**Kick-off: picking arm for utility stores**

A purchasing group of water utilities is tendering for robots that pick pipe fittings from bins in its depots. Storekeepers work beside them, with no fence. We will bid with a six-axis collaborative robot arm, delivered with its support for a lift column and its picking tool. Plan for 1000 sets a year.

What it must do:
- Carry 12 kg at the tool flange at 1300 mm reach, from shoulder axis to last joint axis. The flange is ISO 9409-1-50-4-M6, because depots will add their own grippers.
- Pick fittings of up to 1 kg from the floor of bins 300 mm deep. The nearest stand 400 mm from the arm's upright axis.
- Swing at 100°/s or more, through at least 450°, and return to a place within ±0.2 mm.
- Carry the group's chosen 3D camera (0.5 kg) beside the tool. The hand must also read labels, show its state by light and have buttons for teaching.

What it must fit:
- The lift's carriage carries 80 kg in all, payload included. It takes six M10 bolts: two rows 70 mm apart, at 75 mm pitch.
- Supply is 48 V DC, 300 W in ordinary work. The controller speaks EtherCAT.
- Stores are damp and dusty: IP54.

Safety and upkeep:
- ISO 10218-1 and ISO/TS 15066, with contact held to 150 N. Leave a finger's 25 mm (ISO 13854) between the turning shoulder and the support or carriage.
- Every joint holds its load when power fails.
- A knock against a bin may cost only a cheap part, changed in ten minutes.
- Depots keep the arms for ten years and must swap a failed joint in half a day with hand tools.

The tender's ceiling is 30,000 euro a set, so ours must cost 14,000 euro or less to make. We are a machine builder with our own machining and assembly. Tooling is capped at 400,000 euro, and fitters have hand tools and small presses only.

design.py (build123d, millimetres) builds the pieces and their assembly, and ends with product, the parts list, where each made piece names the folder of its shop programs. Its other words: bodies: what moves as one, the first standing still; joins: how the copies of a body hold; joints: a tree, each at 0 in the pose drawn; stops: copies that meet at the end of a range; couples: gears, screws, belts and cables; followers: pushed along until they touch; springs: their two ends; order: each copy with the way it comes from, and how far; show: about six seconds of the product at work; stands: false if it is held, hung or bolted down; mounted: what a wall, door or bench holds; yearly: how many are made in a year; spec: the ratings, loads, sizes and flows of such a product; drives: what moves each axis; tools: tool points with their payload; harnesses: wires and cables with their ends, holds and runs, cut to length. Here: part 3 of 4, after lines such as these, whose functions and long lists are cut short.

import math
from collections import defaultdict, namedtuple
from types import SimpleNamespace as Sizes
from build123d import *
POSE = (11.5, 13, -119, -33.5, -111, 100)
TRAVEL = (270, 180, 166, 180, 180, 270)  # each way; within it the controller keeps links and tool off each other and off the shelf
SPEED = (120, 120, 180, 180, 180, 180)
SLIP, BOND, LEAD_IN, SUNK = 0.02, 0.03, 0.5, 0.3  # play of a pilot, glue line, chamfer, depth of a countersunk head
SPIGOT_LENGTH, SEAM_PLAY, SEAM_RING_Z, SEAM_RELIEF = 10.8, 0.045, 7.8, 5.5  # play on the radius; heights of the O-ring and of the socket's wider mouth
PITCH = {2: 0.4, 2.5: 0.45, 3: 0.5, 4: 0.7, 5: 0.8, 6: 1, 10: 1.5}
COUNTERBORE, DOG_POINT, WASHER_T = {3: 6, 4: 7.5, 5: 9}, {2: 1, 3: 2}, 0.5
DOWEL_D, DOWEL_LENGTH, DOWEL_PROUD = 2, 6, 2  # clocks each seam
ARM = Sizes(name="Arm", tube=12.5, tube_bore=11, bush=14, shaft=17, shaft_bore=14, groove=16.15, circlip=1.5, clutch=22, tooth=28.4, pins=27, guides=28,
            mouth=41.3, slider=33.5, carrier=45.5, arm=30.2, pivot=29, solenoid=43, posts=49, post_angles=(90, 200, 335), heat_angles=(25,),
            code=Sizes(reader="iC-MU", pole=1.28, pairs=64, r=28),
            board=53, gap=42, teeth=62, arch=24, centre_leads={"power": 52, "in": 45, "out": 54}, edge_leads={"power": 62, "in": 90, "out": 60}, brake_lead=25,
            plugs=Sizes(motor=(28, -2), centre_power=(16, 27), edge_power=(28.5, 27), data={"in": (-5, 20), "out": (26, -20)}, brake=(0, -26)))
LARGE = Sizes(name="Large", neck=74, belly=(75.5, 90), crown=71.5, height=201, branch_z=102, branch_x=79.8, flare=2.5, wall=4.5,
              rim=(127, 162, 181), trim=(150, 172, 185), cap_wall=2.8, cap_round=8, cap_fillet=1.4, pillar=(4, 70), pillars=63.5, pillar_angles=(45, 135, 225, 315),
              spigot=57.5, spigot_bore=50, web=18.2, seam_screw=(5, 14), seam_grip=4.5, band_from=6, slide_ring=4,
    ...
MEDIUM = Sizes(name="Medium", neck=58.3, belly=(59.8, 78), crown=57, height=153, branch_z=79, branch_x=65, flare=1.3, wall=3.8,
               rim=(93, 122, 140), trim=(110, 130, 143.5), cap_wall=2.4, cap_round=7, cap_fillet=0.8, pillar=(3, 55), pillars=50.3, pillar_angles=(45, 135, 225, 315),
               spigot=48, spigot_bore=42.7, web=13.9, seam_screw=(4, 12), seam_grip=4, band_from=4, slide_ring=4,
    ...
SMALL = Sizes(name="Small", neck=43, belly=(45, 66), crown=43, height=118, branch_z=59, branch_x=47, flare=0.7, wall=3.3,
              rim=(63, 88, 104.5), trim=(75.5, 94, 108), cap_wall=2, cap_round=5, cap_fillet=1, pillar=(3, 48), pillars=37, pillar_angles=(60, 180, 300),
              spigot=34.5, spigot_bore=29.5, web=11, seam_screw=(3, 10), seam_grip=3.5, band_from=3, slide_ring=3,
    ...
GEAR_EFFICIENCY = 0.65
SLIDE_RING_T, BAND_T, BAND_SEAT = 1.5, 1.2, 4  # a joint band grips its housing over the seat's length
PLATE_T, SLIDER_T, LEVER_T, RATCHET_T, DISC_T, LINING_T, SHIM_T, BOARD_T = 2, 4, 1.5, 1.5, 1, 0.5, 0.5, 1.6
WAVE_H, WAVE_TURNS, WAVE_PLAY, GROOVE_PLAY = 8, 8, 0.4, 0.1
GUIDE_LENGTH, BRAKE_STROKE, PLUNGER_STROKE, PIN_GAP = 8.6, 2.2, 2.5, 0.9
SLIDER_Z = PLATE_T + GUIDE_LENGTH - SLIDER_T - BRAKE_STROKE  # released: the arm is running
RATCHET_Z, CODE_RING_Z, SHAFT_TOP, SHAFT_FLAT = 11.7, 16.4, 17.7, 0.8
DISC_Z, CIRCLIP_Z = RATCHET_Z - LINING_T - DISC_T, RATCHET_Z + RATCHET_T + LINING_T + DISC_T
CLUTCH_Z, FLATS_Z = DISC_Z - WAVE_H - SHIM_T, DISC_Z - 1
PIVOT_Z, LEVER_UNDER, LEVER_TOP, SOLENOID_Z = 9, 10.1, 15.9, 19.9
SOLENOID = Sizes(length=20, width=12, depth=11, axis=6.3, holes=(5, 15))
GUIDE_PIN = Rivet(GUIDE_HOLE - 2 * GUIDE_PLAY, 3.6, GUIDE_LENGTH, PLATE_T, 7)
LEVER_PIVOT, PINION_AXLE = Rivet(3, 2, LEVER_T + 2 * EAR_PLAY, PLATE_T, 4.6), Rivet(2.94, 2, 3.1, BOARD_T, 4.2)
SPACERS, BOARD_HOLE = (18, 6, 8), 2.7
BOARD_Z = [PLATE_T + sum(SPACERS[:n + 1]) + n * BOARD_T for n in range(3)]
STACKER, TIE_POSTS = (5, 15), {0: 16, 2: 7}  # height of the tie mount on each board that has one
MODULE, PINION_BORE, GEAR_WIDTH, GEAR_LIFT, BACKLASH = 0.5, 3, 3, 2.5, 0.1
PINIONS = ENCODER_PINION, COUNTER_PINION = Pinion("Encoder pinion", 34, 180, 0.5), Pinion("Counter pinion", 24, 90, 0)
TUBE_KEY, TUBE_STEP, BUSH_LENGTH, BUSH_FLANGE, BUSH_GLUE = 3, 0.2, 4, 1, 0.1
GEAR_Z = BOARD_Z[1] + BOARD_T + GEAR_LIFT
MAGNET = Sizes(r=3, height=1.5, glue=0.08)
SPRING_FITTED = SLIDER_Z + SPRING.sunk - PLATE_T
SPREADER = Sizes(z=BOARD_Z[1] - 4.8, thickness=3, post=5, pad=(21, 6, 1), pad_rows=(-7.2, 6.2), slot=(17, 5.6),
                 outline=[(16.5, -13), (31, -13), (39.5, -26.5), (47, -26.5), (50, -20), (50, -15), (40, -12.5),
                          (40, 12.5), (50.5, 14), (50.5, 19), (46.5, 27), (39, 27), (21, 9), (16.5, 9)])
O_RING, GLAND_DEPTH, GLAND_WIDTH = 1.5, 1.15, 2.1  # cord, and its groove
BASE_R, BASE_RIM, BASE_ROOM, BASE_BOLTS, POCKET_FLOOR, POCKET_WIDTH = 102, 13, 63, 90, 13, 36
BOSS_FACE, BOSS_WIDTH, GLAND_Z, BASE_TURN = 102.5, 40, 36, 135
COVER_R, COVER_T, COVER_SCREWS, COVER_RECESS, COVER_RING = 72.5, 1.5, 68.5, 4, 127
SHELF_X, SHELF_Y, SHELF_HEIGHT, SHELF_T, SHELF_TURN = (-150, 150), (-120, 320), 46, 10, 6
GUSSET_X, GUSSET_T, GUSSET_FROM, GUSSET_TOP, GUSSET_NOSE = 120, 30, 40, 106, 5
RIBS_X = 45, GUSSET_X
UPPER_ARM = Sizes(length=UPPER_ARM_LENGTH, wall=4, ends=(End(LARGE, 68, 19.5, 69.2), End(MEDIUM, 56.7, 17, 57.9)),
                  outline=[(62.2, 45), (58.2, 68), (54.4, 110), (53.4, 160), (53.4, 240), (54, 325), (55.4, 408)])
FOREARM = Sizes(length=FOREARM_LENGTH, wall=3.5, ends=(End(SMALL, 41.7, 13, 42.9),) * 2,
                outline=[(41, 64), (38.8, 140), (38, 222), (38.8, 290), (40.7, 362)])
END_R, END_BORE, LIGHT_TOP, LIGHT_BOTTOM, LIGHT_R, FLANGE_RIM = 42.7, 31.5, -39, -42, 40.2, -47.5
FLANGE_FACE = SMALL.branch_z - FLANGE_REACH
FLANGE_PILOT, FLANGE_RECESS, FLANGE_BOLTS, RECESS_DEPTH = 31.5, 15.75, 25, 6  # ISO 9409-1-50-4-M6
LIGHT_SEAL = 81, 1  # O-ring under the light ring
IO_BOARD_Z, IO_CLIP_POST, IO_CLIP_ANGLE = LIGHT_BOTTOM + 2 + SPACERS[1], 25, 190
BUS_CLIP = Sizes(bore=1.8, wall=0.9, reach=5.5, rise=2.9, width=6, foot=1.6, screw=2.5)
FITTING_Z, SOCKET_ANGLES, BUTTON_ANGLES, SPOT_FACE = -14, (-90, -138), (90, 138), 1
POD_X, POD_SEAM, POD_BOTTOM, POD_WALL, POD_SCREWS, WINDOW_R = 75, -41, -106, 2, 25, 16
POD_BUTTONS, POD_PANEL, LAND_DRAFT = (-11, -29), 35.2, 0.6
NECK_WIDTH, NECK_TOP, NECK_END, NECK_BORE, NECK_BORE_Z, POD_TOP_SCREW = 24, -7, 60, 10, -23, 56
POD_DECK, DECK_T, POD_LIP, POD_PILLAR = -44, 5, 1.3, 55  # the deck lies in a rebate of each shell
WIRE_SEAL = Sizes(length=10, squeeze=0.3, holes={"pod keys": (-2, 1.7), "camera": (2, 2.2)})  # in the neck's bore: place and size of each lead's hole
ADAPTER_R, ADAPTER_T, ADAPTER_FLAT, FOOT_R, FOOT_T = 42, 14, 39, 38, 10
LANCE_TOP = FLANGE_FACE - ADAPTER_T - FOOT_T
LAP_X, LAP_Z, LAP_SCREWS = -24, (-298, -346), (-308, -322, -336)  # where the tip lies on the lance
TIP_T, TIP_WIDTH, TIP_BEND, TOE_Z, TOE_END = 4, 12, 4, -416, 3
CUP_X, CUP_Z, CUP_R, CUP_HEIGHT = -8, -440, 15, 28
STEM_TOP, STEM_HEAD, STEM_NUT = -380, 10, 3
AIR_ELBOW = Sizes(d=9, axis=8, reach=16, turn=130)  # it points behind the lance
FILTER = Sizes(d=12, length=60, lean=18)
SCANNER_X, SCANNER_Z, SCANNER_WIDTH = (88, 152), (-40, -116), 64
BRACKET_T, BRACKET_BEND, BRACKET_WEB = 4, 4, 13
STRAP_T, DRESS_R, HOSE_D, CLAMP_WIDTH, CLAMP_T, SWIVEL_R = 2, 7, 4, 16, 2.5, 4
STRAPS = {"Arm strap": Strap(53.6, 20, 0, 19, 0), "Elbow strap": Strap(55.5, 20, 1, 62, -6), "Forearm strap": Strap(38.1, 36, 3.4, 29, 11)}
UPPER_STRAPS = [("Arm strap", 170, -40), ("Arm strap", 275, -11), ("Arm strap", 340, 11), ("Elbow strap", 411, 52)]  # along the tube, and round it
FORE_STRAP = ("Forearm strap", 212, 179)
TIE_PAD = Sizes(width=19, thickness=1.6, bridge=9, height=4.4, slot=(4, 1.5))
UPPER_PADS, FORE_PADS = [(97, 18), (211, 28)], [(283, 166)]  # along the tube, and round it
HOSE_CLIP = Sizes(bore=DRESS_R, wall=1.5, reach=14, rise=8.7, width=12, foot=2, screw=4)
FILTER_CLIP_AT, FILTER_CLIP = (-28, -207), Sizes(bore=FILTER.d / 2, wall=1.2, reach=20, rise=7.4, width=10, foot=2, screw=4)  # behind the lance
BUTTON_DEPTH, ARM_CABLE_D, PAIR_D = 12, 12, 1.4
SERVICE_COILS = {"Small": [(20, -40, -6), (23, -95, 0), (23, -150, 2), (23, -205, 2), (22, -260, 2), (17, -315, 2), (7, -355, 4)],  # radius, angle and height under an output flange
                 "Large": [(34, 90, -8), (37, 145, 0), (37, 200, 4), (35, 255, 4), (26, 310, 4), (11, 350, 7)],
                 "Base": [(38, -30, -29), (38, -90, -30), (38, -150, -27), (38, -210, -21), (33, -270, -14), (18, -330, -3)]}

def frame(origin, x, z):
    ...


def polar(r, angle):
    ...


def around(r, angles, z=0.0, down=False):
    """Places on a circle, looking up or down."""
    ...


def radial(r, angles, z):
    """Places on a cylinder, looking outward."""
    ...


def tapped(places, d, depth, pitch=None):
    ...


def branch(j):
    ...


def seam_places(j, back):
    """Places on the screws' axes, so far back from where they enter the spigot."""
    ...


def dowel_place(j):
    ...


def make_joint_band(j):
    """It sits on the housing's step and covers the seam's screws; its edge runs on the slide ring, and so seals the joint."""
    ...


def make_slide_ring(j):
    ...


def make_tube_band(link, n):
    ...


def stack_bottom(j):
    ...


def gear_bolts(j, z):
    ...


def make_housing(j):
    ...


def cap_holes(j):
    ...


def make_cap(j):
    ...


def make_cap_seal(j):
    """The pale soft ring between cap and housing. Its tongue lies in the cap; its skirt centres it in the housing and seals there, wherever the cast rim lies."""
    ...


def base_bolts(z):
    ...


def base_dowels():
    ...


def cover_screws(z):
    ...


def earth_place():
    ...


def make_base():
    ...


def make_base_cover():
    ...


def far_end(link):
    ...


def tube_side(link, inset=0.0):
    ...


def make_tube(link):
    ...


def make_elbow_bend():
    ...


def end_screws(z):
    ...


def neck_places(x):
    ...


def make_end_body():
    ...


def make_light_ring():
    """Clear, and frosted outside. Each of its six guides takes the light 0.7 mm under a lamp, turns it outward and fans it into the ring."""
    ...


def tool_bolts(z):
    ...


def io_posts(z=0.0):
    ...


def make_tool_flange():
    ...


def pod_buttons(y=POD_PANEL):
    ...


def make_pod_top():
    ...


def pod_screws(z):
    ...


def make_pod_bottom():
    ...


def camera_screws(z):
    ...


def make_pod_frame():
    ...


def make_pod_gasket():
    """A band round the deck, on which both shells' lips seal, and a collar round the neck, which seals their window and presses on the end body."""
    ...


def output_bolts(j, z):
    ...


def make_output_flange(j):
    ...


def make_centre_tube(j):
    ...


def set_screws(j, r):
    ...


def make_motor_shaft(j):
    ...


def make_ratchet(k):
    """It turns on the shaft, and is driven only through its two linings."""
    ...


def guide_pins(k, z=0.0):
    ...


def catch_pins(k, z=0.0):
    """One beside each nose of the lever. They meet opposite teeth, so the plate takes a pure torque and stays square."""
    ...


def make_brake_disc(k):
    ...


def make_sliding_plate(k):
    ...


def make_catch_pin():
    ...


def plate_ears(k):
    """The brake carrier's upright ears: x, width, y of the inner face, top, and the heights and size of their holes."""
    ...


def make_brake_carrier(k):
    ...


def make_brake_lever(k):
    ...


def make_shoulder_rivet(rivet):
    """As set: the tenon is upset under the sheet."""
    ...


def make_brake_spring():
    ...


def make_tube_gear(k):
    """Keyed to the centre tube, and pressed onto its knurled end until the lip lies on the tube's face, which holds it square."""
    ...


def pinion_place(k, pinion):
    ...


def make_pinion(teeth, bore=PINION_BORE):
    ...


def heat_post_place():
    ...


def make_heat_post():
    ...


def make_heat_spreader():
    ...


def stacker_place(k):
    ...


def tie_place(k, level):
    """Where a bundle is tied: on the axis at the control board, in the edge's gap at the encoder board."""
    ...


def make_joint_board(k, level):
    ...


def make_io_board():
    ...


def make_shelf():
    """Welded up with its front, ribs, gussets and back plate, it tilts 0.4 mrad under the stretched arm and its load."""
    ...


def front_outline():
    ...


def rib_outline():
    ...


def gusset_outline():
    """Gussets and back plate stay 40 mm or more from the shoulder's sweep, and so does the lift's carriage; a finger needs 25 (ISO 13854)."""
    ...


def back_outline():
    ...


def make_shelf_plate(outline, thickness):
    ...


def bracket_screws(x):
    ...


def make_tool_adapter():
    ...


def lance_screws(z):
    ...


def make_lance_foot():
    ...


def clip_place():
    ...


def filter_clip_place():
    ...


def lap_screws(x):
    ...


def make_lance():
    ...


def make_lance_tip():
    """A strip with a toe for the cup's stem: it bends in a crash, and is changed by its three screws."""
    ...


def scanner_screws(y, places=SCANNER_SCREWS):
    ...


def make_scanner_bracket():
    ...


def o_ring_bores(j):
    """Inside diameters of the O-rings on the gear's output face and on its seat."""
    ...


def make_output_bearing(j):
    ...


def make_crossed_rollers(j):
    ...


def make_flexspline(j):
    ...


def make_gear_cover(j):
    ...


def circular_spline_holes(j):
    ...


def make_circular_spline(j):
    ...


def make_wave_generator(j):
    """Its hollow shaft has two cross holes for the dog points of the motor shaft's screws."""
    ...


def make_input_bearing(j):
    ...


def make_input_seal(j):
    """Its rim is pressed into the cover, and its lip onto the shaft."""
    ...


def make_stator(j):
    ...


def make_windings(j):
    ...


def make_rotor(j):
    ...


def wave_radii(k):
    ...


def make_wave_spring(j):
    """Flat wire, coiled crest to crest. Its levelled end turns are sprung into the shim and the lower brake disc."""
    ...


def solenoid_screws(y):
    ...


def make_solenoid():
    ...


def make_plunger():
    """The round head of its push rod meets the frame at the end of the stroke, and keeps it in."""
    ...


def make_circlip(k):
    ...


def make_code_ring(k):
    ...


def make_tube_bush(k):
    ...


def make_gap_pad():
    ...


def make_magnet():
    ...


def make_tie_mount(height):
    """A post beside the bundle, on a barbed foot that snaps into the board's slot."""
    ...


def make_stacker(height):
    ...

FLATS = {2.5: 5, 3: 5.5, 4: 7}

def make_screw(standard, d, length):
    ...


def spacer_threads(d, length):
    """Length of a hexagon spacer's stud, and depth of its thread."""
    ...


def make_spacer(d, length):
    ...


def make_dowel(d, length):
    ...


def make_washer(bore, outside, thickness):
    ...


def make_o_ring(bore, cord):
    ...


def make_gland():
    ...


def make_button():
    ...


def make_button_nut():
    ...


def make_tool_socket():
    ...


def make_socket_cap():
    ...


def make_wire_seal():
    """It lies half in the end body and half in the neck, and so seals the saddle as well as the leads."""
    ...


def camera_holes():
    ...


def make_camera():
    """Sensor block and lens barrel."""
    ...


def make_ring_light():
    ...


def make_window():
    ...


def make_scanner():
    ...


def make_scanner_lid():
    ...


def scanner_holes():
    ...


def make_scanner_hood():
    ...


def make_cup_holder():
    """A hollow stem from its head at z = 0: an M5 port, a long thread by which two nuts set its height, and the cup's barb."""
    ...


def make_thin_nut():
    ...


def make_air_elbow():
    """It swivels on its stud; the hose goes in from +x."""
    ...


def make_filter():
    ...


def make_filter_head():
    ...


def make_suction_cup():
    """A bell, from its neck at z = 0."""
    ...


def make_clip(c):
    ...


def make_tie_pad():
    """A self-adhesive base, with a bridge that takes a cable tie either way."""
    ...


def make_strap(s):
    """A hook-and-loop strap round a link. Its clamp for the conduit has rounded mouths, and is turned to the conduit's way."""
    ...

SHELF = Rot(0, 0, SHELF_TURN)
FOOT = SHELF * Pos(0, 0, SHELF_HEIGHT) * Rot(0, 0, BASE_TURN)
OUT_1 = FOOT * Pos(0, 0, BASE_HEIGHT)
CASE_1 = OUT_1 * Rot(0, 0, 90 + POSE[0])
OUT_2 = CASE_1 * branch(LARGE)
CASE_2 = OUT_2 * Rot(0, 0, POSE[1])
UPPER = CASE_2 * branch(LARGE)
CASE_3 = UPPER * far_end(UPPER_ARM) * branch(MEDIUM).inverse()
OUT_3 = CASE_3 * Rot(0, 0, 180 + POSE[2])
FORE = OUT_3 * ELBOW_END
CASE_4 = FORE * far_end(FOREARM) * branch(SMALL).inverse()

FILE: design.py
OUT_4 = CASE_4 * Rot(0, 0, POSE[3])
CASE_5 = OUT_4 * branch(SMALL).inverse()
OUT_5 = CASE_5 * Rot(0, 0, POSE[4])
CASE_6 = OUT_5 * branch(SMALL).inverse()
OUT_6 = CASE_6 * Rot(0, 0, 180 + POSE[5])
TOOL = OUT_6 * Rot(0, 0, -90)


# ---------------------------------------------------------------- Lists of pieces, copies and steps

GREY, PALE, GREY_RUBBER, DARK, SILVER = "#929497 paint", "#b9bcc0 paint", "#929497 rubber", "#4c4e50 rubber", "aluminium"
CASTING = "aluminium A356"  # heat treated to T6 before it is machined
PIECES, MAKERS, PLACES, WHERE = {}, {}, defaultdict(list), {}
BODIES = {link: [] for link in ("base", "shoulder", "upper arm", "forearm", "wrist 1", "wrist 2", "hand")}
JOINS, JOINTS, INNER_JOINTS, DRIVES, COUPLES, FOLLOWERS, STOPS, SPRINGS = ([] for _ in range(8))


def point(at, x=0.0, y=0.0, z=0.0):
    return [round(v, 3) for v in (at * Pos(x, y, z)).position]


def way(at, x=0.0, y=0.0, z=0.0):
    return [round(v, 6) for v in (at * Pos(x, y, z)).position - at.position]


def thread(d, start, end, male=False, pitch=None, at=Pos()):
    return {"male": male, "d": d, "pitch": pitch or PITCH[d], "from": point(at, z=start), "to": point(at, z=end)}


def threads(bores):
    return [thread(b.d, 0, -b.depth, pitch=b.pitch, at=b.at) for b in bores]


def made(name, material, finish, maker, *sizes, **more):
    PIECES[name], MAKERS[name] = {"folder": name.lower().replace(" ", "_"), "material": material, "finish": finish, **more}, (maker, sizes)
    return name


def bought(name, sold_as, maker, *sizes, **more):
    PIECES[name], MAKERS[name] = {"bought": sold_as, **more}, (maker, sizes)
    return name


def screw(standard, d, length):
    """Screws in metal go in with thread locker, which also seals those in through holes."""
    kind = {"ISO4762": "Cap screw", "ISO10642": "Countersunk screw", "ISO7380": "Button screw", "ISO7045": "Pan screw"}[standard]
    return bought(f"{kind} M{d}x{length}", f"{standard} M{d}x{length}", make_screw, standard, d, length,
                  finish="stainless steel" if standard == "ISO7380" else "blackened steel")


def dog_screw(d, length):
    return bought(f"Set screw M{d}x{length}", f"hexagon socket set screw with dog point, DIN 915 M{d} x {length}", make_screw, "ISO4028", d, length,
                  material="alloy steel", finish="blackened steel", threads=[thread(d, 0, d / 2 - length, True)])


def spacer(d, length):
    stud, depth = spacer_threads(d, length)
    return bought(f"Standoff M{d}x{length}", f"male-female hexagon standoff M{d} x {length} + {stud:g}, {FLATS[d]} across flats, brass", make_spacer, d, length,
                  material="brass", finish="brass", threads=[thread(d, 0, -stud, True), thread(d, length, length - depth)])


def sealing_washer(d):
    return bought(f"Sealing washer M{d}", f"nylon sealing washer DIN 433 M{d}", make_washer, d + 0.1 * (d - 1), 2 * d, WASHER_T, material="PA6", finish="white plastic")


def dowel(d, length):
    return bought(f"Dowel {d}x{length}", f"ISO2338 {d}x{length}", make_dowel, d, length)


def o_ring(bore, cord=O_RING):
    return bought(f"O-ring {bore:g}x{cord:g}", f"ORING {bore:g}x{cord:g}", make_o_ring, bore, cord)


def band(name, finish, maker, *sizes):
    return made(name, "rubber NBR", finish, maker, *sizes)


def several(name, body, at, places):
    """Copies of a piece on a body; gives their names."""
    names = []
    for place in places:
        PLACES[name].append(at * place)
        names.append(f"{name}-{len(PLACES[name])}")
        WHERE[names[-1]] = at * place
    BODIES.setdefault(body, []).extend(names)
    return names


def one(name, body, at, z=0.0):
    return several(name, body, at, [Pos(0, 0, z)])[0]


def put(names, at, side=1, travel=60):
    """A step of the order: the copies come along the z of that frame, from above or from below."""
    return {"put": [names] if isinstance(names, str) else names, "from": way(at, z=side), "travel": travel}


def drive_in(names, travel=20, side=1):
    """Steps for copies that come along their own axes."""
    ways = defaultdict(list)
    for name in names:
        ways[tuple(round(v, 3) for v in way(WHERE[name], z=1))].append(name)
    return [put(same, WHERE[same[0]], side, travel) for same in ways.values()]


def group(name, *steps):
    return {"group": name, "steps": list(steps)}


def copies(name):
    maker, sizes = MAKERS[name]
    piece = maker(*sizes)
    return [place * piece for place in PLACES[name]]

# ---------------------------------------------------------------- One joint module


def fit_gear_and_motor(m):
    """Housing, stator, gear with its bearings, rotor and output flange.

    Stretched out with 12 kg on top of the tool, J2 carries 275 N m and J3 129. Their motors lift 275 and 137 N m at the joint without end, and hold
    that load with two thirds of their rated torque; their gears bear 281 and 140 N m as a lasting mean.
    The gears' peaks take 5.8, 3.1 and 0.8 N m of the motors. J1 to J3 reach top speed at part load only.
    The motor shaft is bonded on the wave generator, and keyed to it by two dog points.
    """
    j, g, case, out, size = m.size, m.size.gear, m.case, m.out, m.size.name
    grams = lambda share: round(share * g.grams, 1)
    gear = (f"strain wave reducer, {g.series} hollow unit {g.size} with crossed roller bearing, {g.ratio} to 1, {g.rated} N m at 2000 rpm, "
            f"permissible average {g.lasting} N m, peak {g.peak} N m")
    part = lambda name, maker, share, material, finish: bought(f"{size} {name}", gear, maker, j, material=material, finish=finish, grams=grams(share))
    outer = one(part("output bearing", make_output_bearing, 0.29, "bearing steel", "grey steel"), m.fixed, case)
    rollers = one(part("crossed rollers", make_crossed_rollers, 0.03, "bearing steel", "chrome"), m.fixed, case)
    flexspline = one(part("flexspline", make_flexspline, 0.06, "alloy steel", "bright steel"), m.fixed, case)
    cover = one(part("gear cover", make_gear_cover, 0.07, "aluminium", SILVER), m.fixed, case)
    spline = one(part("circular spline", make_circular_spline, 0.36, "alloy steel", "blackened steel"), m.turning, out)
    PIECES[f"{size} circular spline"]["threads"] = threads(circular_spline_holes(j))
    cam = one(part("wave generator", make_wave_generator, 0.16, "alloy steel", "bright steel"), m.rotor, case)
    front = one(part("front bearing", make_input_bearing, 0.013, "bearing steel", "chrome"), m.turning, out, g.face + 2)
    rear = one(part("rear bearing", make_input_bearing, 0.013, "bearing steel", "chrome"), m.fixed, case, g.seat - g.width - 3)
    lip = one(part("input seal", make_input_seal, 0.002, "rubber NBR", "black rubber"), m.fixed, case, g.seat - 3)
    rings = [one(o_ring(bore), body, case, z)
             for bore, body, z in zip(o_ring_bores(j), (m.turning, m.fixed), (g.face + 0.575, g.seat - 0.575))]

    motor = (f"frameless torque motor {2 * j.motor.r:g} x {j.motor.stack}, 48 V, {j.motor.torque} N m at {j.motor.amps} A and {j.motor.rpm} rpm, "
             f"peak {j.motor.peak} N m, {j.motor.idle} rpm without load")
    part = lambda name, maker, share, material, finish: bought(f"{size} {name}", motor, maker, j, material=material, finish=finish, grams=round(share * j.motor.grams))
    m.stator = one(part("stator", make_stator, 0.55, "laminated silicon steel", "steel"), m.fixed, case, stack_bottom(j))
    m.windings = one(part("windings", make_windings, 0.2, "copper, potted", "copper"), m.fixed, case, stack_bottom(j))
    m.magnets = one(part("rotor", make_rotor, 0.25, "steel ring with neodymium magnets", "nickel"), m.rotor, case, stack_bottom(j))

    m.housing = one(made(f"{size} housing", CASTING, GREY, make_housing, j), m.fixed, case)
    m.shaft = one(made(f"{size} motor shaft", "steel C45", "blackened steel", make_motor_shaft, j), m.rotor, case)
    m.flange = one(made(f"{size} output flange", "aluminium 7075-T6", "polished aluminium", make_output_flange, j), m.turning, out)
    m.tube = one(made(f"{size} centre tube", "aluminium 6061-T6", SILVER, make_centre_tube, j), m.turning, case)
    grubs = several(dog_screw(*j.motor.set_screw), m.rotor, case, set_screws(j, g.shaft + j.motor.set_screw[1] - j.motor.set_screw[0] / 2))
    long_screws = several(screw("ISO4762", g.thread, g.bolt_length), m.fixed, case, gear_bolts(j, g.ring))
    short_screws = several(screw("ISO4762", g.thread, g.output_length), m.turning, out, output_bolts(j, j.web))
    JOINS.extend([[m.stator, m.housing, "glue"], [m.magnets, m.shaft, "glue"], [m.shaft, cam, "glue"], [m.tube, m.flange, "press"]])
    COUPLES.append({"follows": f"{m.name} motor", "drive": m.name, "ratio": m.sense * (g.ratio + 1), "between": [cam, spline], "unit": True})
    return [put(m.housing, case), put([m.stator, m.windings], case, -1, j.deck),
            group(f"{m.name} gear", put([outer, rollers, flexspline, cover, spline, cam, front, rear, lip], case), put(rings[1], case), put(m.shaft, case),
                  *drive_in(grubs), put(m.magnets, case, 1, 80)),
            put(f"@{m.name} gear", case, -1, j.deck + 20), *drive_in(long_screws, 70), put(rings[0], case, -1),
            group(f"{m.name} output", put(m.flange, case), put(m.tube, case)), put(f"@{m.name} output", case, -1, j.deck + 40), *drive_in(short_screws, 40)]


def fit_brake(m):
    """The pin brake with its slipping ratchet, lever and solenoid, drawn released.

    The pins have to stop only the light ratchet (0.2 J at full speed); the rotor runs on between two linings of friction 0.35, at 4.3, 2.3 and
    0.5 N m. That is 1.7 times or more what the full load puts on the motor shaft. The wave spring is pressed in by 6 mm, so 0.3 mm lost in
    groove, clip and linings costs 5 % of the torque; the shim under it is chosen at the slip test, and sets the torque by 8 % each way.
    The plate floats by 0.3 mm each way on its guide pins, in lands too short to wedge, and its springs give 1.2 N engaged (four times the
    weight that they move) and 1.7 N released. The solenoid gives 1.1 N and 4 N there at its rated 0.25 A. It is fed from 48 V at a regulated
    current, so its pull holds up to 130 C: 0.6 A for 0.1 s (2.6 N or more, against 1.5 N with the weight), then 0.2 A (2.6 N against 2 N).
    At each start the motor first feels for the pins, which proves that they are in, and backs the teeth off them before the solenoid pulls.
    """
    j, k, at, size = m.size, m.size.rear, m.case * Pos(0, 0, m.size.deck), m.size.rear.name
    slipping, sliding, rocking, pushing = (f"{m.name} brake {part}" for part in ("ratchet", "plate", "lever", "plunger"))
    sheet = lambda name, maker, material: made(f"{size} {name}", material, "zinc steel", maker, k)
    hard = lambda name, maker: made(f"{size} {name}", "spring steel", "blackened steel", maker, k)
    rivet = lambda name, sizes: made(name, "cold-heading steel C10C", "nickel", make_shoulder_rivet, sizes, set=True)
    ring = 2 * k.shaft + 0.4, 2 * k.clutch
    shim = one(bought(f"{size} clutch shim", f"shim washer {ring[1]:g} x {ring[0]:g} x {SHIM_T}, from a set of 0.1 to 1", make_washer, *ring, SHIM_T,
                      material="spring steel", finish="bright steel"), m.rotor, at, CLUTCH_Z)
    bore, outside = (2 * r for r in wave_radii(k))
    wave = one(bought(f"{j.name} wave washer", f"crest-to-crest wave spring washer {outside:g} x {bore:g} x {j.wave.thickness}, {WAVE_TURNS} turns of "
                      f"{j.wave.waves} waves, free height {j.wave.free}, {j.wave.newtons} N at {WAVE_H}",
                      make_wave_spring, j, material="spring steel", finish="blackened steel", flexible=True), m.rotor, at, CLUTCH_Z + SHIM_T)
    discs = [one(hard("brake disc", make_brake_disc), m.rotor, at, z) for z in (DISC_Z, CIRCLIP_Z - DISC_T)]
    linings = [one(bought(f"{size} brake lining", f"friction washer {ring[1]:g} x {ring[0]:g} x {LINING_T}, resin-bonded aramid, friction 0.35 dry", make_washer, *ring, LINING_T,
                          material="phenolic laminate", finish="#6b5338 plastic"), m.rotor, at, z) for z in (RATCHET_Z - LINING_T, RATCHET_Z + RATCHET_T)]
    plate = one(sheet("brake carrier", make_brake_carrier, "structural steel S355"), m.fixed, at)
    slider = one(made(f"{size} sliding plate", "aluminium 7075-T6", "grey aluminium", make_sliding_plate, k), sliding, at, SLIDER_Z)
    catches = several(made("Catch pin", "case-hardening steel 16MnCr5", "blackened steel", make_catch_pin), sliding, at, catch_pins(k, SLIDER_Z))
    guides = several(rivet("Guide pin", GUIDE_PIN), m.fixed, at, guide_pins(k, PLATE_T))
    springs = several(made("Brake spring", "spring steel", "steel", make_brake_spring), m.fixed, at, guide_pins(k, PLATE_T))
    lever = one(sheet("brake lever", make_brake_lever, "steel DC01"), rocking, at)
    pivots = several(rivet("Lever pivot", LEVER_PIVOT), m.fixed, at, [frame((x, y, PIVOT_Z), (1, 0, 0), (0, -y, 0)) for x, _, y, *_ in plate_ears(k)[:2]])
    coil = at * Pos(0, -k.solenoid, SOLENOID_Z)
    sold_as = f"push solenoid 48 ohm, 3 W without end, ten times that at 10 % duty, class F, frame 20 x 12 x 11, captive plunger, stroke {PLUNGER_STROKE}"
    m.solenoid = one(bought("Brake solenoid", sold_as, make_solenoid, material="zinc steel", finish="zinc steel", grams=10.2,
                            threads=threads(tapped(solenoid_screws(SOLENOID.axis), 2, 2.5))), m.fixed, coil)
    plunger = one(bought("Solenoid plunger", sold_as, make_plunger, material="steel", finish="nickel", grams=2), pushing, coil)
    screws = several(screw("ISO7045", 2, 4), m.fixed, coil, solenoid_screws(SOLENOID.axis + PLATE_T))
    ratchet = one(hard("ratchet", make_ratchet), slipping, at, RATCHET_Z)
    clip = one(bought(f"{size} circlip", f"shaft circlip DIN 471 {2 * k.shaft} x {k.circlip}", make_circlip, k, material="spring steel",
                      finish="blackened steel", flexible=True), m.rotor, at, CIRCLIP_Z)
    JOINS.extend([*([pin, slider, "press"] for pin in catches), *([pin, plate, "stake"] for pin in guides + pivots),
                  *([lining, disc, "glue"] for lining, disc in zip(linings, discs)), [clip, m.shaft, "snap"]])
    up, swing = way(at, z=1), round(math.degrees(BRAKE_STROKE / k.pivot), 2)
    INNER_JOINTS.extend([
        {"name": slipping, "type": "hinge", "on": m.rotor, "moves": slipping, "at": point(at, z=RATCHET_Z), "axis": up, "holds_by": [linings[0], ratchet]},
        {"name": sliding, "type": "slide", "on": m.fixed, "moves": sliding, "at": point(at, z=SLIDER_Z), "axis": up, "range": [0, BRAKE_STROKE]},
        {"name": rocking, "type": "hinge", "on": m.fixed, "moves": rocking, "at": point(at, -k.pivot, 0, PIVOT_Z), "axis": way(at, y=-1), "range": [0, swing]},
        {"name": pushing, "type": "slide", "on": m.fixed, "moves": pushing, "at": point(coil), "axis": up, "range": [0, PLUNGER_STROKE],
         "holds_by": [m.solenoid, plunger]}])  # by its magnetic pull, and only while it has current
    FOLLOWERS.extend([{"joint": rocking, "between": [lever, plunger], "toward": 1}, {"joint": sliding, "between": [slider, lever], "toward": 1}])
    STOPS.extend([{"joint": sliding, "at": BRAKE_STROKE, "between": [slider, guides[0]]},
                  *({"joint": pushing, "at": end, "between": [plunger, m.solenoid]} for end in (0, PLUNGER_STROKE))])
    SPRINGS.extend({"copy": name, "from": [m.fixed, point(WHERE[name])], "to": [sliding, point(WHERE[name], z=SPRING_FITTED)]} for name in springs)
    return [group(f"{m.name} brake", put(plate, at), put(springs, at),
                  group(f"{m.name} catch", put(slider, at), put(catches, at, -1)), put(f"@{m.name} catch", at), put(guides, at), put(lever, at),
                  *({"put": [pin], "path": [way(WHERE[pin], z=8), way(at, x=-30)]} for pin in pivots), put([m.solenoid, plunger], at), *drive_in(screws)),
            *(put(name, at, 1, 90) for name in (f"@{m.name} brake", shim, wave, discs[0], linings[0], ratchet, linings[1], discs[1], clip))]


def fit_heat_path(m, at):
    """Gap pads, spreader and post lead the bridges' heat, 7 W at full current, into the housing at about 6 K/W. The wrist's lose 1 W, and need none."""
    if not m.size.rear.heat_angles:
        return []
    top = SPREADER.z + SPREADER.thickness
    post = one(made("Heat post", "aluminium 6061-T6", SILVER, make_heat_post), m.fixed, at * heat_post_place())
    spreader = one(made("Heat spreader", "aluminium 1050-H14", SILVER, make_heat_spreader), m.fixed, at, SPREADER.z)
    bolt = one(screw("ISO10642", 3, 30), m.fixed, at * heat_post_place(), top - SUNK)
    pads = several(bought("Gap pad", "insulating thermal gap pad {} x {} x {}, 3 W/mK".format(*SPREADER.pad), make_gap_pad, material="silicone", finish="#7fa3c8 rubber"),
                   m.fixed, at * Pos(*ARM.plugs.motor), [Pos(0, y, top) for y in SPREADER.pad_rows])
    JOINS.extend([pad, spreader, "glue"] for pad in pads)
    return [post, spreader, bolt, pads]


def fit_pinion(m, at, pinion, gear):
    """A pinion on its riveted axle, and the magnet that is bonded over the axle's head."""
    k, body = m.size.rear, f"{m.name} {pinion.name.split()[0].lower()}"
    axle = at * Pos(*pinion_place(k, pinion))
    wheel = one(made(pinion.name, "PA6", "white plastic", make_pinion, pinion.teeth), body, axle * Rot(0, 0, 360 * pinion.phase / pinion.teeth), GEAR_Z)
    magnet = one(bought("Encoder magnet", f"disc magnet {2 * MAGNET.r} x {MAGNET.height}, N35SH, magnetised across", make_magnet, material="neodymium",
                        finish="nickel", grams=0.3), body, axle, GEAR_Z + GEAR_WIDTH - MAGNET.height)
    pin = one(made("Pinion axle", "brass C260", "brass", make_shoulder_rivet, PINION_AXLE, set=True), m.fixed, axle, BOARD_Z[1] + BOARD_T)
    JOINS.extend([[magnet, wheel, "glue"], [pin, m.boards[1], "stake"]])
    INNER_JOINTS.append({"name": body, "type": "hinge", "on": m.fixed, "moves": body, "at": point(axle, z=GEAR_Z), "axis": way(at, z=1)})
    COUPLES.append({"follows": body, "drive": m.name, "ratio": -m.sense * k.teeth / pinion.teeth, "between": [wheel, gear]})
    return wheel, pin, magnet


def fit_boards(m):
    """Code ring, the three boards on their spacers, the output encoder's gears, and the cap's pillars.

    The code ring gives the joint's angle within a motor turn, and the encoder pinion tells which turn it is. It moves 5.4 degrees a motor turn
    (4.8 in the wrist), so it may be 2.4 degrees off; play (0.55), 0.1 mm in the centre distance (0.25), the sensor (0.7) and the other magnet (0.4)
    add up to 1.9. It turns less than three times over the travel, and the counter pinion tells those turns apart by 60 degrees or more.
    Each magnet gives its sensor 61 mT at 2 mm, and 50 to 74 mT within 0.4 mm of that. The power board carries both axles and the tube's bush,
    which is bonded in a jig that locates on the axles.
    """
    j, k, at, size = m.size, m.size.rear, m.case * Pos(0, 0, m.size.deck), m.size.rear.name
    ring = one(bought(f"{size} code ring", f"magnetic nonius encoder ring for {k.code.reader}, {k.code.pairs} and {k.code.pairs - 1} pole pairs, bore {2 * k.shaft}", make_code_ring, k,
                      material="steel with ferrite rubber", finish="black"), m.rotor, at, CODE_RING_Z)
    m.boards = [one(made(f"{size} {kind} board", "FR4", "green", make_joint_board, k, level), m.fixed, at, BOARD_Z[level])
                for level, kind in enumerate(("encoder", "power", "control"))]
    posts = [several(spacer(2.5, length), m.fixed, at, around(k.posts, k.post_angles, z - length)) for length, z in zip(SPACERS, BOARD_Z)]
    screws = several(screw("ISO4762", 2.5, 6), m.fixed, at, around(k.posts, k.post_angles, BOARD_Z[2] + BOARD_T))
    stackers = [one(bought(f"Board stacker {height}", f"one-piece spring contact board connector, 2 x 10 at 1.27, {height} high, 2 A", make_stacker, height,
                           material="PA6", finish="black plastic", grams=0.8), m.fixed, at * Pos(*stacker_place(k)), z + BOARD_T) for height, z in zip(SPACERS[1:], BOARD_Z)]
    gear = one(made(f"{size} tube gear", "acetal (POM)", "white plastic", make_tube_gear, k), m.turning, at, GEAR_Z)
    bush = one(bought(f"{size} tube bush", f"flanged polymer plain bush {2 * k.tube:g} x {2 * k.bush} x {BUSH_LENGTH}", make_tube_bush, k, material="PA6", finish="black plastic"),
               m.fixed, at, BOARD_Z[1] + BOARD_T)
    pinions = [name for pinion in PINIONS for name in fit_pinion(m, at, pinion, gear)]
    pillars = several(spacer(*j.pillar), m.fixed, at, [Rot(0, 0, angle) * Pos(j.pillars, 0) * Rot(0, 0, 30) for angle in j.pillar_angles])
    m.mounts = {level: one(bought(f"Tie mount {height}", f"push-in cable tie post, {height} high", make_tie_mount, height, material="PA6", finish="white plastic"),
                           m.fixed, at * Pos(*tie_place(k, level)), BOARD_Z[level] + BOARD_T) for level, height in TIE_POSTS.items()}
    JOINS.extend([mount, m.boards[level], "snap"] for level, mount in m.mounts.items())
    JOINS.extend([[ring, m.shaft, "glue"], [gear, m.tube, "press"], [bush, m.boards[1], "glue"],
                  *([stacker, board, "solder"] for stacker, board in zip(stackers, m.boards))])
    lower = lambda *names: [put(name, at, 1, 90) for name in names]
    return [*lower(ring, posts[0]), group(f"{m.name} encoder board", *lower(m.boards[0], stackers[0], m.mounts[0])),
            *lower(f"@{m.name} encoder board", posts[1], *fit_heat_path(m, at)),
            group(f"{m.name} power board", *lower(m.boards[1], stackers[1], bush, *pinions)),
            *lower(f"@{m.name} power board", gear, posts[2], m.boards[2], m.mounts[2], screws, pillars)]


def fit_cap(m):
    j = m.size
    seal = one(made(f"{j.name} cap seal", "rubber EPDM", "#d9dbdd plastic", make_cap_seal, j), m.fixed, m.case)
    cap = one(made(f"{j.name} cap", "PC-ABS", "#8c8e91 plastic", make_cap, j), m.fixed, m.case)
    d, seats = j.pillar[0], [hole.at for hole in cap_holes(j)]
    washers = several(sealing_washer(d), m.fixed, m.case, seats)
    screws = several(screw("ISO4762", d, 2 * d + 2), m.fixed, m.case * Pos(0, 0, WASHER_T), seats)
    return [put(names, m.case, 1, 80) for names in (seal, cap, washers, screws)]


def fit_spigot(j, at, spigot, body):
    """A spigot's dowel, and the O-ring that is rolled into its groove."""
    pin = one(dowel(DOWEL_D, DOWEL_LENGTH), body, at * dowel_place(j), DOWEL_PROUD - DOWEL_LENGTH)
    JOINS.append([pin, spigot, "press"])
    return [put(pin, at, 1, 30), {"put": [one(o_ring(2 * (j.spigot - O_RING) + 0.5), body, at, SEAM_RING_Z)], "in_place": "opened"}]


def close_seam(j, at, body, ring):
    """The screws of a seam, and the rubber band or split ring that is opened and let go over them."""
    screws = several(screw("ISO4762", *j.seam_screw), body, at, seam_places(j, j.seam_grip))
    return [*drive_in(screws, 30), {"put": [one(ring, body, at)], "in_place": "opened"}]


def module(number, j, case, out, fixed, turning):
    """A whole joint. The first two carry their housing on the link that they move, the others on the link before."""
    m = Sizes(name=f"J{number}", size=j, case=case, out=out, fixed=fixed, turning=turning, rotor=f"J{number} rotor", sense=1 if number > 2 else -1)
    on, moves = (fixed, turning)[::m.sense]
    axis, pose, travel = {"at": point(case, z=j.branch_z), "axis": way(case, z=1)}, POSE[number - 1], TRAVEL[number - 1]
    JOINTS.append({"name": m.name, "type": "hinge", "on": on, "moves": moves, **axis, "range": [-travel - pose, travel - pose]})
    INNER_JOINTS.append({"name": f"{m.name} motor", "type": "hinge", "on": fixed, "moves": m.rotor, **axis})
    m.build = group(m.name, *fit_gear_and_motor(m), *fit_brake(m), *fit_boards(m), *fit_spigot(j, case * branch(j), m.housing, fixed))
    ring = bought(f"{j.name} slide ring", f"split guide ring {2 * j.neck:g} x {j.slide_ring} x {SLIDE_RING_T}, carbon-filled PTFE", make_slide_ring, j,
                  material="PTFE", finish="#38393b plastic", flexible=True)
    m.seam = [*close_seam(j, out, turning, ring), {"put": [one(band(f"{j.name} joint band", GREY_RUBBER, make_joint_band, j), fixed, case)], "in_place": "opened"}]
    m.cap = fit_cap(m)
    lasting = j.gear.rated if j is SMALL else min(j.gear.lasting, int(j.motor.torque * (j.gear.ratio + 1) * GEAR_EFFICIENCY))
    DRIVES.append({"joint": m.name, "by": [m.stator, m.magnets], "rated": lasting, "peak": j.gear.peak, "speed": SPEED[number - 1], "brake": True})
    return m


J1 = module(1, LARGE, CASE_1, OUT_1, "shoulder", "base")
J2 = module(2, LARGE, CASE_2, OUT_2, "upper arm", "shoulder")
J3 = module(3, MEDIUM, CASE_3, OUT_3, "upper arm", "forearm")
J4 = module(4, SMALL, CASE_4, OUT_4, "forearm", "wrist 1")
J5 = module(5, SMALL, CASE_5, OUT_5, "wrist 1", "wrist 2")
J6 = module(6, SMALL, CASE_6, OUT_6, "wrist 2", "hand")
MODULES = J1, J2, J3, J4, J5, J6


# ---------------------------------------------------------------- Base, links, end module and tool


def fit_shelf():
    """MIG welded with 7 mm fillets in the inside corners, then drilled for the base."""
    def plates(name, outline, places, thickness=SHELF_T):
        return several(made(f"Shelf {name}", "mild steel S235", "white paint", make_shelf_plate, outline, thickness), "base", SHELF, places)

    across = lambda y: [frame((0, y + SHELF_T, 0), (1, 0, 0), (0, -1, 0))]
    along = lambda middles, thickness: [frame((side * x - thickness / 2, 0, 0), (0, 1, 0), (1, 0, 0)) for x in middles for side in (-1, 1)]
    shelf = one(made("Shelf", "mild steel S235", "white paint", make_shelf), "base", SHELF)
    (front,), (back,) = plates("front", front_outline, across(SHELF_Y[0])), plates("back", back_outline, across(SHELF_Y[1]))
    ribs, gussets = plates("rib", rib_outline, along(RIBS_X, SHELF_T)), plates("gusset", gusset_outline, along([GUSSET_X], GUSSET_T), GUSSET_T)
    pins = several(dowel(6, 14), "base", FOOT * Pos(0, 0, 6), base_dowels())
    JOINS.extend([[back, shelf, "weld"], *([name, to, "weld"] for name in ribs + gussets for to in (shelf, back)), *([front, to, "weld"] for to in (shelf, *ribs)),
                  *([pin, shelf, "press"] for pin in pins)])
    return [{"put": [back]}, put(shelf, WHERE[back]), put(front, Pos(), -1), put(ribs, Pos(), -1), put(gussets, Pos()), put(pins, FOOT)]


def fit_base():
    base = one(made("Base", CASTING, PALE, make_base), "base", FOOT)
    cover = one(made("Base cover", "aluminium 5052-H32", SILVER, make_base_cover), "base", FOOT, COVER_RECESS - COVER_T)
    seal = one(o_ring(COVER_RING), "base", FOOT, COVER_RECESS + GLAND_DEPTH / 2)
    screws = several(screw("ISO7380", 3, 8), "base", FOOT, cover_screws(COVER_RECESS - COVER_T))
    gland = several(bought("Cable gland", "cable gland M20 x 1.5, cable 7 to 13 mm, nylon, IP68", make_gland, material="PA6", finish="black plastic", grams=13,
                           threads=[thread(20, 0, -9, True, 1.5)]), "base", FOOT, radial(BOSS_FACE, [0], GLAND_Z))
    earth = one(screw("ISO7045", 4, 8), "base", FOOT * earth_place(), 0.8)  # over the earth wire's ring
    washers = several(bought("Washer M10", "ISO7089 M10", make_washer, 10.5, 20, 2), "base", FOOT, base_bolts(POCKET_FLOOR))
    bolts = several(screw("ISO4762", 10, 25), "base", FOOT, base_bolts(POCKET_FLOOR + 2))
    return [group("foot", put(base, FOOT), *drive_in([*gland, earth]), put(seal, FOOT, -1), put(cover, FOOT, -1), *drive_in(screws),
                  *fit_spigot(LARGE, OUT_1, base, "base")),
            put("@foot", FOOT), put(washers, FOOT, 1, 90), *drive_in(bolts, 90)]


def fit_link(name, link, at, body, bands):
    """A link's tube, and the steps that close its two seams."""
    tube = one(made(name, CASTING, GREY, make_tube, link), body, at)
    near, far = (close_seam(link.ends[n].joint, place, body, band(bands[n], DARK, make_tube_band, link, n))
                 for n, place in enumerate((at, at * far_end(link))))
    return Sizes(tube=tube, near=near, far=far)


def fit_end_module():
    at, body = OUT_6, "hand"
    end = one(made("End body", "aluminium 6061-T6", SILVER, make_end_body), body, at)
    ring = one(made("Light ring", "PC", "#dfe9f5 plastic", make_light_ring), body, at)
    seal = one(o_ring(*LIGHT_SEAL), body, at, LIGHT_BOTTOM + 0.4 * LIGHT_SEAL[1])
    flange = one(made("Tool flange", "aluminium 7075-T6", SILVER, make_tool_flange), body, at)
    flange_screws = several(screw("ISO10642", 4, 12), body, at, end_screws(FLANGE_RIM + SUNK))
    posts = several(spacer(2.5, SPACERS[1]), body, at, io_posts(LIGHT_BOTTOM + 2))
    board = one(made("IO board", "FR4", "green", make_io_board), body, at, IO_BOARD_Z)
    seats = io_posts(IO_BOARD_Z + BOARD_T)
    board_screws = several(screw("ISO4762", 2.5, 5), body, at, seats[::2]) + several(spacer(2.5, IO_CLIP_POST), body, at, seats[1:2])
    on_post = at * seats[1] * Rot(0, 0, IO_CLIP_ANGLE)
    clip = one(bought("Bus clip", "nylon P-clip 3.6 mm", make_clip, BUS_CLIP, material="PA6", finish="white plastic"), body, on_post, IO_CLIP_POST)
    clip_screw = one(screw("ISO4762", 2.5, 5), body, on_post, IO_CLIP_POST + BUS_CLIP.foot)
    button = bought("Push button", "sealed panel push button 12 mm, momentary, short body, 24 V 0.2 A", make_button, material="stainless steel 304",
                    finish="stainless steel", grams=5, threads=[thread(12, 0, -8, True, 0.75)])
    buttons = several(button, body, at, radial(END_R - SPOT_FACE, BUTTON_ANGLES, FITTING_Z))
    sockets = [one(bought(f"Tool socket {pins} pin", f"circular connector M8, {pins} pins, panel, front mount, 30 V 1.5 A", make_tool_socket, material="brass",
                          finish="nickel", grams=6, threads=[thread(10, 0, -BUTTON_DEPTH, True, 0.75), thread(8, 1.5, -5, pitch=1)]), body, at * place)
               for pins, place in zip((8, 5), radial(END_R - SPOT_FACE, SOCKET_ANGLES, FITTING_Z))]
    caps = several(bought("Socket cap", "M8 protective screw cap", make_socket_cap, material="PA6", finish="black plastic", threads=[thread(8, 0, -5, True, 1)]),
                   body, at, radial(END_R - SPOT_FACE + 1.5, SOCKET_ANGLES, FITTING_Z))

    pod_frame = one(made("Pod frame", "aluminium 6061-T6", SILVER, make_pod_frame), body, at)
    gasket = one(made("Pod gasket", "silicone", "#c6c9cd rubber", make_pod_gasket), body, at)
    wire_seal = several(bought("Wire seal", f"slit two-hole cable sealing insert {NECK_BORE} x {WIRE_SEAL.length}, silicone", make_wire_seal, material="silicone",
                               finish="black rubber"), body, at, radial(END_R, [0], NECK_BORE_Z))
    neck_screws = several(screw("ISO4762", 3, 25), body, at, neck_places(NECK_END))
    sold_as = "5 megapixel autofocus USB camera with ring light, 5 V 0.8 A"
    camera = one(bought("Camera", sold_as, make_camera, material="aluminium", finish="black", grams=50, threads=threads(camera_holes())), body, at)
    light = one(bought("Ring light", sold_as, make_ring_light, material="PC", finish="white plastic", grams=6), body, at * Pos(POD_X, 0), POD_BOTTOM + POD_WALL + 2)
    lens_screws = several(screw("ISO4762", 2.5, 10), body, at, camera_screws(POD_DECK + DECK_T))
    pillars = several(spacer(3, POD_PILLAR), body, at, pod_screws(POD_DECK))
    top = one(made("Pod top", "PC-ABS", "#c6c9cd paint", make_pod_top), body, at)
    bottom = one(made("Pod bottom", "PC-ABS", "#c6c9cd paint", make_pod_bottom), body, at)
    window = one(bought("Camera window", f"glass disc {2 * WINDOW_R + 6} x 1.5", make_window, material="glass", finish="clear"), body, at * Pos(POD_X, 0), POD_BOTTOM + POD_WALL)
    pod_keys = several(button, body, at, pod_buttons())
    nuts = several(bought("Button nut", "panel nut M12 x 0.75", make_button_nut, material="brass", finish="nickel", threads=[thread(12, 0, 2, pitch=0.75)]),
                   body, at, [key * Pos(0, 0, -4 - math.tan(math.radians(LAND_DRAFT)) * (key.position.Z - POD_SEAM + 4)) for key in pod_buttons()])
    seats = [Pos(POD_TOP_SCREW, 0, NECK_TOP + 3)], pod_screws(POD_DECK - POD_PILLAR - 2.5)
    top_washer, bottom_washers = (several(sealing_washer(3), body, at, places) for places in seats)
    top_screw, bottom_screws = (several(screw("ISO7380", 3, 8), body, at, [seat * Pos(0, 0, WASHER_T) for seat in places]) for places in seats)
    JOINS.extend([[window, bottom, "glue"], [ring, end, "glue"]])
    build = group("end module", put(end, at), *fit_spigot(SMALL, at, end, body),
                  group("tool flange", put(flange, at), put(seal, at), put(ring, at), put(posts, at), put(board, at), put(board_screws, at)), put("@tool flange", at, -1),
                  *drive_in(flange_screws), *drive_in(buttons + sockets), *drive_in(caps), *drive_in(wire_seal),
                  group("camera", put(pod_frame, at), {"put": [gasket], "in_place": "opened"}, put([camera, light], at, -1), put(lens_screws, at), *drive_in(pillars)),
                  put("@camera", at * Rot(0, 90, 0)), *drive_in(neck_screws, 30), put(clip, at), put(clip_screw, at))
    return build, [group("pod bottom", put(bottom, at), put(window, at, 1, 80)), put("@pod bottom", at, -1, 80), *drive_in(bottom_washers), *drive_in(bottom_screws),
                   group("pod top", put(top, at), *drive_in(pod_keys), *drive_in(nuts, 15, -1)), put("@pod top", at), *drive_in(top_washer), *drive_in(top_screw)]

def fit_tool():
    at, body = TOOL, "hand"
    adapter = one(made("Tool adapter", "aluminium 6061-T6", SILVER, make_tool_adapter), body, at)
    pin = one(dowel(6, 14), body, at * Pos(0, FLANGE_BOLTS), FLANGE_FACE - 8)
    foot = one(made("Lance foot", "aluminium 6061-T6", SILVER, make_lance_foot), body, at)
    lance = one(made("Lance", "aluminium 7075-T6", SILVER, make_lance), body, at)
    foot_screws = several(screw("ISO4762", 4, 12), body, at, lance_screws(LANCE_TOP + FOOT_T - 4.5))
    bolts = several(screw("ISO4762", 6, 25), body, at, tool_bolts(LANCE_TOP + 6.5))
    tip = one(made("Lance tip", "mild steel S235", "zinc steel", make_lance_tip), body, at)
    tip_screws = several(screw("ISO7380", 3, 8), body, at, lap_screws(LAP_X - TIP_T))
    stem = at * Pos(CUP_X, 0)
    holder = one(bought("Cup holder", f"suction cup stem M6 x {STEM_TOP - CUP_Z} with barbed nipple and M5 port", make_cup_holder, material="brass", finish="nickel", grams=14,
                        threads=[thread(6, -STEM_HEAD, CUP_Z - STEM_TOP, True), thread(5, 0, -6)]), body, stem, STEM_TOP)
    nuts = [one(bought("Thin nut M6", "ISO4035 M6", make_thin_nut), body, stem, z) for z in (TOE_Z, TOE_Z - TIP_T - STEM_NUT)]
    elbow = one(bought("Air elbow", f"miniature swivel push-in elbow M5 for {HOSE_D} mm hose", make_air_elbow, material="PBT and brass", finish="black plastic", grams=4,
                       threads=[thread(5, 0, -4, True)]), body, stem * Rot(0, 0, AIR_ELBOW.turn), STEM_TOP)
    cup = one(bought("Suction cup", f"deep suction cup {2 * CUP_R} mm, silicone, 34 N", make_suction_cup, material="silicone", finish="#c9ccd4 rubber"), body, stem, CUP_Z)
    clip = one(bought("Hose clip", f"cushioned P-clip {2 * HOSE_CLIP.bore:g} mm", make_clip, HOSE_CLIP, material="PA6", finish="black plastic"), body, at * clip_place())
    filter_clip = one(bought("Filter clip", f"nylon P-clip {FILTER.d} mm", make_clip, FILTER_CLIP, material="PA6", finish="black plastic"), body, at * filter_clip_place())
    clip_screws = [one(screw("ISO7380", 4, 10), body, WHERE[name], size.foot) for name, size in ((clip, HOSE_CLIP), (filter_clip, FILTER_CLIP))]
    in_line = WHERE[filter_clip] * Pos(FILTER_CLIP.reach, 0, FILTER_CLIP.rise) * Rot(90, 0, 0) * Pos(0, 0, 8)
    sold_as = f"in-line vacuum filter with push-in ends for {HOSE_D} mm hose"
    bowl = one(bought("Vacuum filter", sold_as, make_filter, material="PBT", finish="black plastic", grams=4), body, in_line)
    head = one(bought("Vacuum filter head", sold_as, make_filter_head, material="aluminium", finish="nickel", grams=6), body, in_line)
    bracket = one(made("Scanner bracket", "structural steel S355", "zinc steel", make_scanner_bracket), body, at)
    web_screws = several(screw("ISO4762", 4, 10), body, at, bracket_screws(ADAPTER_FLAT + BRACKET_T))
    sold_as = "stereo 3D camera, 24 V 8 W, Ethernet"
    scanner = one(bought("3D camera", sold_as, make_scanner, material="aluminium", finish="#26272b paint", grams=305), body, at)
    lid = one(bought("3D camera lid", sold_as, make_scanner_lid, material="aluminium", finish=SILVER, grams=25), body, at)
    hood = one(bought("3D camera hood", sold_as, make_scanner_hood, material="aluminium", finish=SILVER, grams=170, threads=threads(scanner_holes())), body, at)
    cheek_screws = several(screw("ISO7380", 4, 10), body, at, scanner_screws(SCANNER_WIDTH / 2 + BRACKET_T))
    JOINS.extend([[pin, adapter, "press"], [cup, holder, "snap"], [filter_clip, bowl, "clamp"]])
    return [group("adapter", put(adapter, at), put(pin, at), put(bracket, at * Rot(0, 90, 0)), *drive_in(web_screws),
                  put([scanner, lid, hood], at * Rot(0, 90, 0)), *drive_in(cheek_screws)), put("@adapter", at, -1, 80),
            group("lance", put(foot, at), put(lance, at, -1), put(foot_screws, at),
                  group("tip", put(tip, at), group("stem", put(holder, at), put(nuts[0], at, -1), put(elbow, at)), put("@stem", at, 1, 160), put(nuts[1], at, -1), put(cup, at, -1)),
                  put("@tip", WHERE[tip_screws[0]]), *drive_in(tip_screws)),
            put("@lance", at, -1), *drive_in(bolts, 80),
            group("filter", put(filter_clip, in_line), put([bowl, head], in_line)), put("@filter", WHERE[filter_clip]), *drive_in([clip]), *drive_in(clip_screws)]


def fit_strap(name, along, angle, tube, at, body):
    s = STRAPS[name]
    sold_as = f"hook-and-loop strap {s.width} wide for {round(2 * s.r)} mm, with swivel clamp for {2 * DRESS_R:g} mm conduit"
    strap = one(bought(name, sold_as, make_strap, s, material="fabric", finish="#2b2b2d fabric"), body, at * Rot(0, 0, angle), along)
    JOINS.append([strap, tube, "tie"])  # closed by hook and loop
    return strap


def fit_tie_pad(along, angle, link, tube, at, body):
    """It lies flat on the tube's skin."""
    side = Edge.make_spline([Vector(r, 0, z) for r, z in tube_side(link)])
    share = min((n / 500 for n in range(501)), key=lambda share: abs((side @ share).Z - along))
    pad = one(bought("Tie pad", f"self-adhesive cable tie base {TIE_PAD.width} x {TIE_PAD.width}, on foam tape", make_tie_pad, material="PA6", finish="white plastic"),
              body, at * Rot(0, 0, angle) * frame(side @ share, side % share, Vector(0, 1, 0).cross(side % share)))
    JOINS.append([pad, tube, "glue"])
    return pad


BASE_STEPS = fit_shelf() + fit_base()
UPPER_LINK = fit_link("Upper arm", UPPER_ARM, UPPER, "upper arm", ("Shoulder band", "Elbow band"))
ELBOW = one(made("Elbow bend", CASTING, "#aeb1b4 paint", make_elbow_bend), "forearm", OUT_3)
FORE_LINK = fit_link("Forearm", FOREARM, FORE, "forearm", ("Forearm band",) * 2)
END_BUILD, POD_STEPS = fit_end_module()
DRESS_STRAPS = [*(fit_strap(*strap, "Upper arm-1", UPPER, "upper arm") for strap in UPPER_STRAPS), fit_strap(*FORE_STRAP, "Forearm-1", FORE, "forearm")]
TIE_PADS = [*(fit_tie_pad(*pad, UPPER_ARM, UPPER_LINK.tube, UPPER, "upper arm") for pad in UPPER_PADS),
            *(fit_tie_pad(*pad, FOREARM, FORE_LINK.tube, FORE, "forearm") for pad in FORE_PADS)]
OUTER_ARM = group("outer arm", END_BUILD, put("@end module", OUT_6),  # from the hand inward: each seam is closed while the branch beside it is bare
                  J6.build, put("@J6", OUT_6), *J6.seam,
                  J5.build, put("@J5", OUT_5), *J5.seam,
                  J4.build, put("@J4", OUT_4), *J4.seam,
                  put(FORE_LINK.tube, FORE, -1), *FORE_LINK.far,
                  group("elbow", put(ELBOW, OUT_3), *fit_spigot(MEDIUM, OUT_3, ELBOW, "forearm"), *fit_spigot(SMALL, FORE, ELBOW, "forearm")),
                  put("@elbow", FORE, -1), *FORE_LINK.near,
                  J3.build, put("@J3", OUT_3), *J3.seam)
ORDER = [*BASE_STEPS,
         J1.build, put("@J1", OUT_1), *J1.seam,
         J2.build, put("@J2", OUT_2), *J2.seam,
         put(UPPER_LINK.tube, UPPER), *UPPER_LINK.near,
         OUTER_ARM, put("@outer arm", UPPER), *UPPER_LINK.far, *POD_STEPS,
         *(step for m in MODULES for step in m.cap), *fit_tool(), *drive_in(TIE_PADS), {"put": DRESS_STRAPS, "in_place": "wound"}]


# ---------------------------------------------------------------- Wiring
# 48 V: from the control box (left out), 6.5 A on average, through the arm cable and on from power board to power board.
#       The box holds the braking resistor and a slow 10 A fuse, which guards the AWG16 wires up to J4; each wrist board has 5 A for the AWG22 behind it.
# 24 V release line, 3 mA: from the box's safety relay to a switch in series with each solenoid. The stop button ramps the drives down; after 0.5 s
#       the relay drops this line and the 48 V contactors, and every brake catches, whatever the processors do and the motors feed back.
# Earth: a core of the arm cable, on a screw of its own in the base; the seams' bare faces and the output bearings carry it on.
# Brakes: 48 V through a 0.5 A fuse on each power board; the control board chops it, and holds the coil's current by a shunt: 0.6 A for 0.1 s, then 0.2 A.
# 12 V: each power board's converter, 1 A, for the gate drivers.
# 3.3 V: each power board's second converter, 0.6 A, through the stackers to processor, EtherCAT chip and output encoders; the encoder board makes its own 5 V.
# Motors: three half bridges on each power board; 16 A in J1 and J2, 13 A in J3, 5.5 A in the wrist.
# Data: two 100 ohm pairs for EtherCAT and a 90 ohm pair for the camera, each twisted in a screen of its own; at each plug the screens join in one drain wire.
# 24 V, 2 A and 5 V, 2 A: the IO board's converters, for the tool sockets (1.5 A), the camera and the light ring; the buttons are its inputs.
#       A quick-acting 1.6 A fuse on the board guards both tool sockets and their outputs.
# Outside, a sleeve carries the vacuum hose and the 3D camera's own supply and Ethernet cables; the vacuum valve stands in the cell (left out).

HARNESSES = []
Core = namedtuple("Core", "net pin far_net far_pin colour")  # at a data plug, and at the next joint's
PAIRS = [[Core("{}_TXP", 1, "{}_RXP", 3, "orange"), Core("{}_TXN", 2, "{}_RXN", 4, "yellow")],
         [Core("{}_RXP", 3, "{}_TXP", 1, "blue"), Core("{}_RXN", 4, "{}_TXN", 2, "white")],
         [Core("USB_P", 5, "USB_P", 5, "green"), Core("USB_N", 6, "USB_N", 6, "grey"), Core("GND", 7, "GND", 7, "black")]]


def run(length, *stops, **words):
    """From an end or hold through the fitter's points to the next."""
    return {"via": [stops[0], length, *stops[1:]], **words}


def link(near, far):
    return near if near == far else f"{near}>{far}"


def screened_pair(start, end, cores):
    return {"kind": f"{len(cores)}x0.05 screened twisted pair{' with drain' * (len(cores) > 2)}, robot cable", "d": PAIR_D, "from": start, "to": end,
            "cores": [[net, str(pin), str(far_pin), colour, 0.05] for net, pin, far_pin, colour in cores]}


def service_coil(name, out):
    """Most of a turn round a joint's axis, under its output flange. It winds up and unwinds, and so takes about half of the joint's turning off the straight stretch."""
    return [point(out, *polar(r, angle), z) for r, angle, z in SERVICE_COILS[name]]
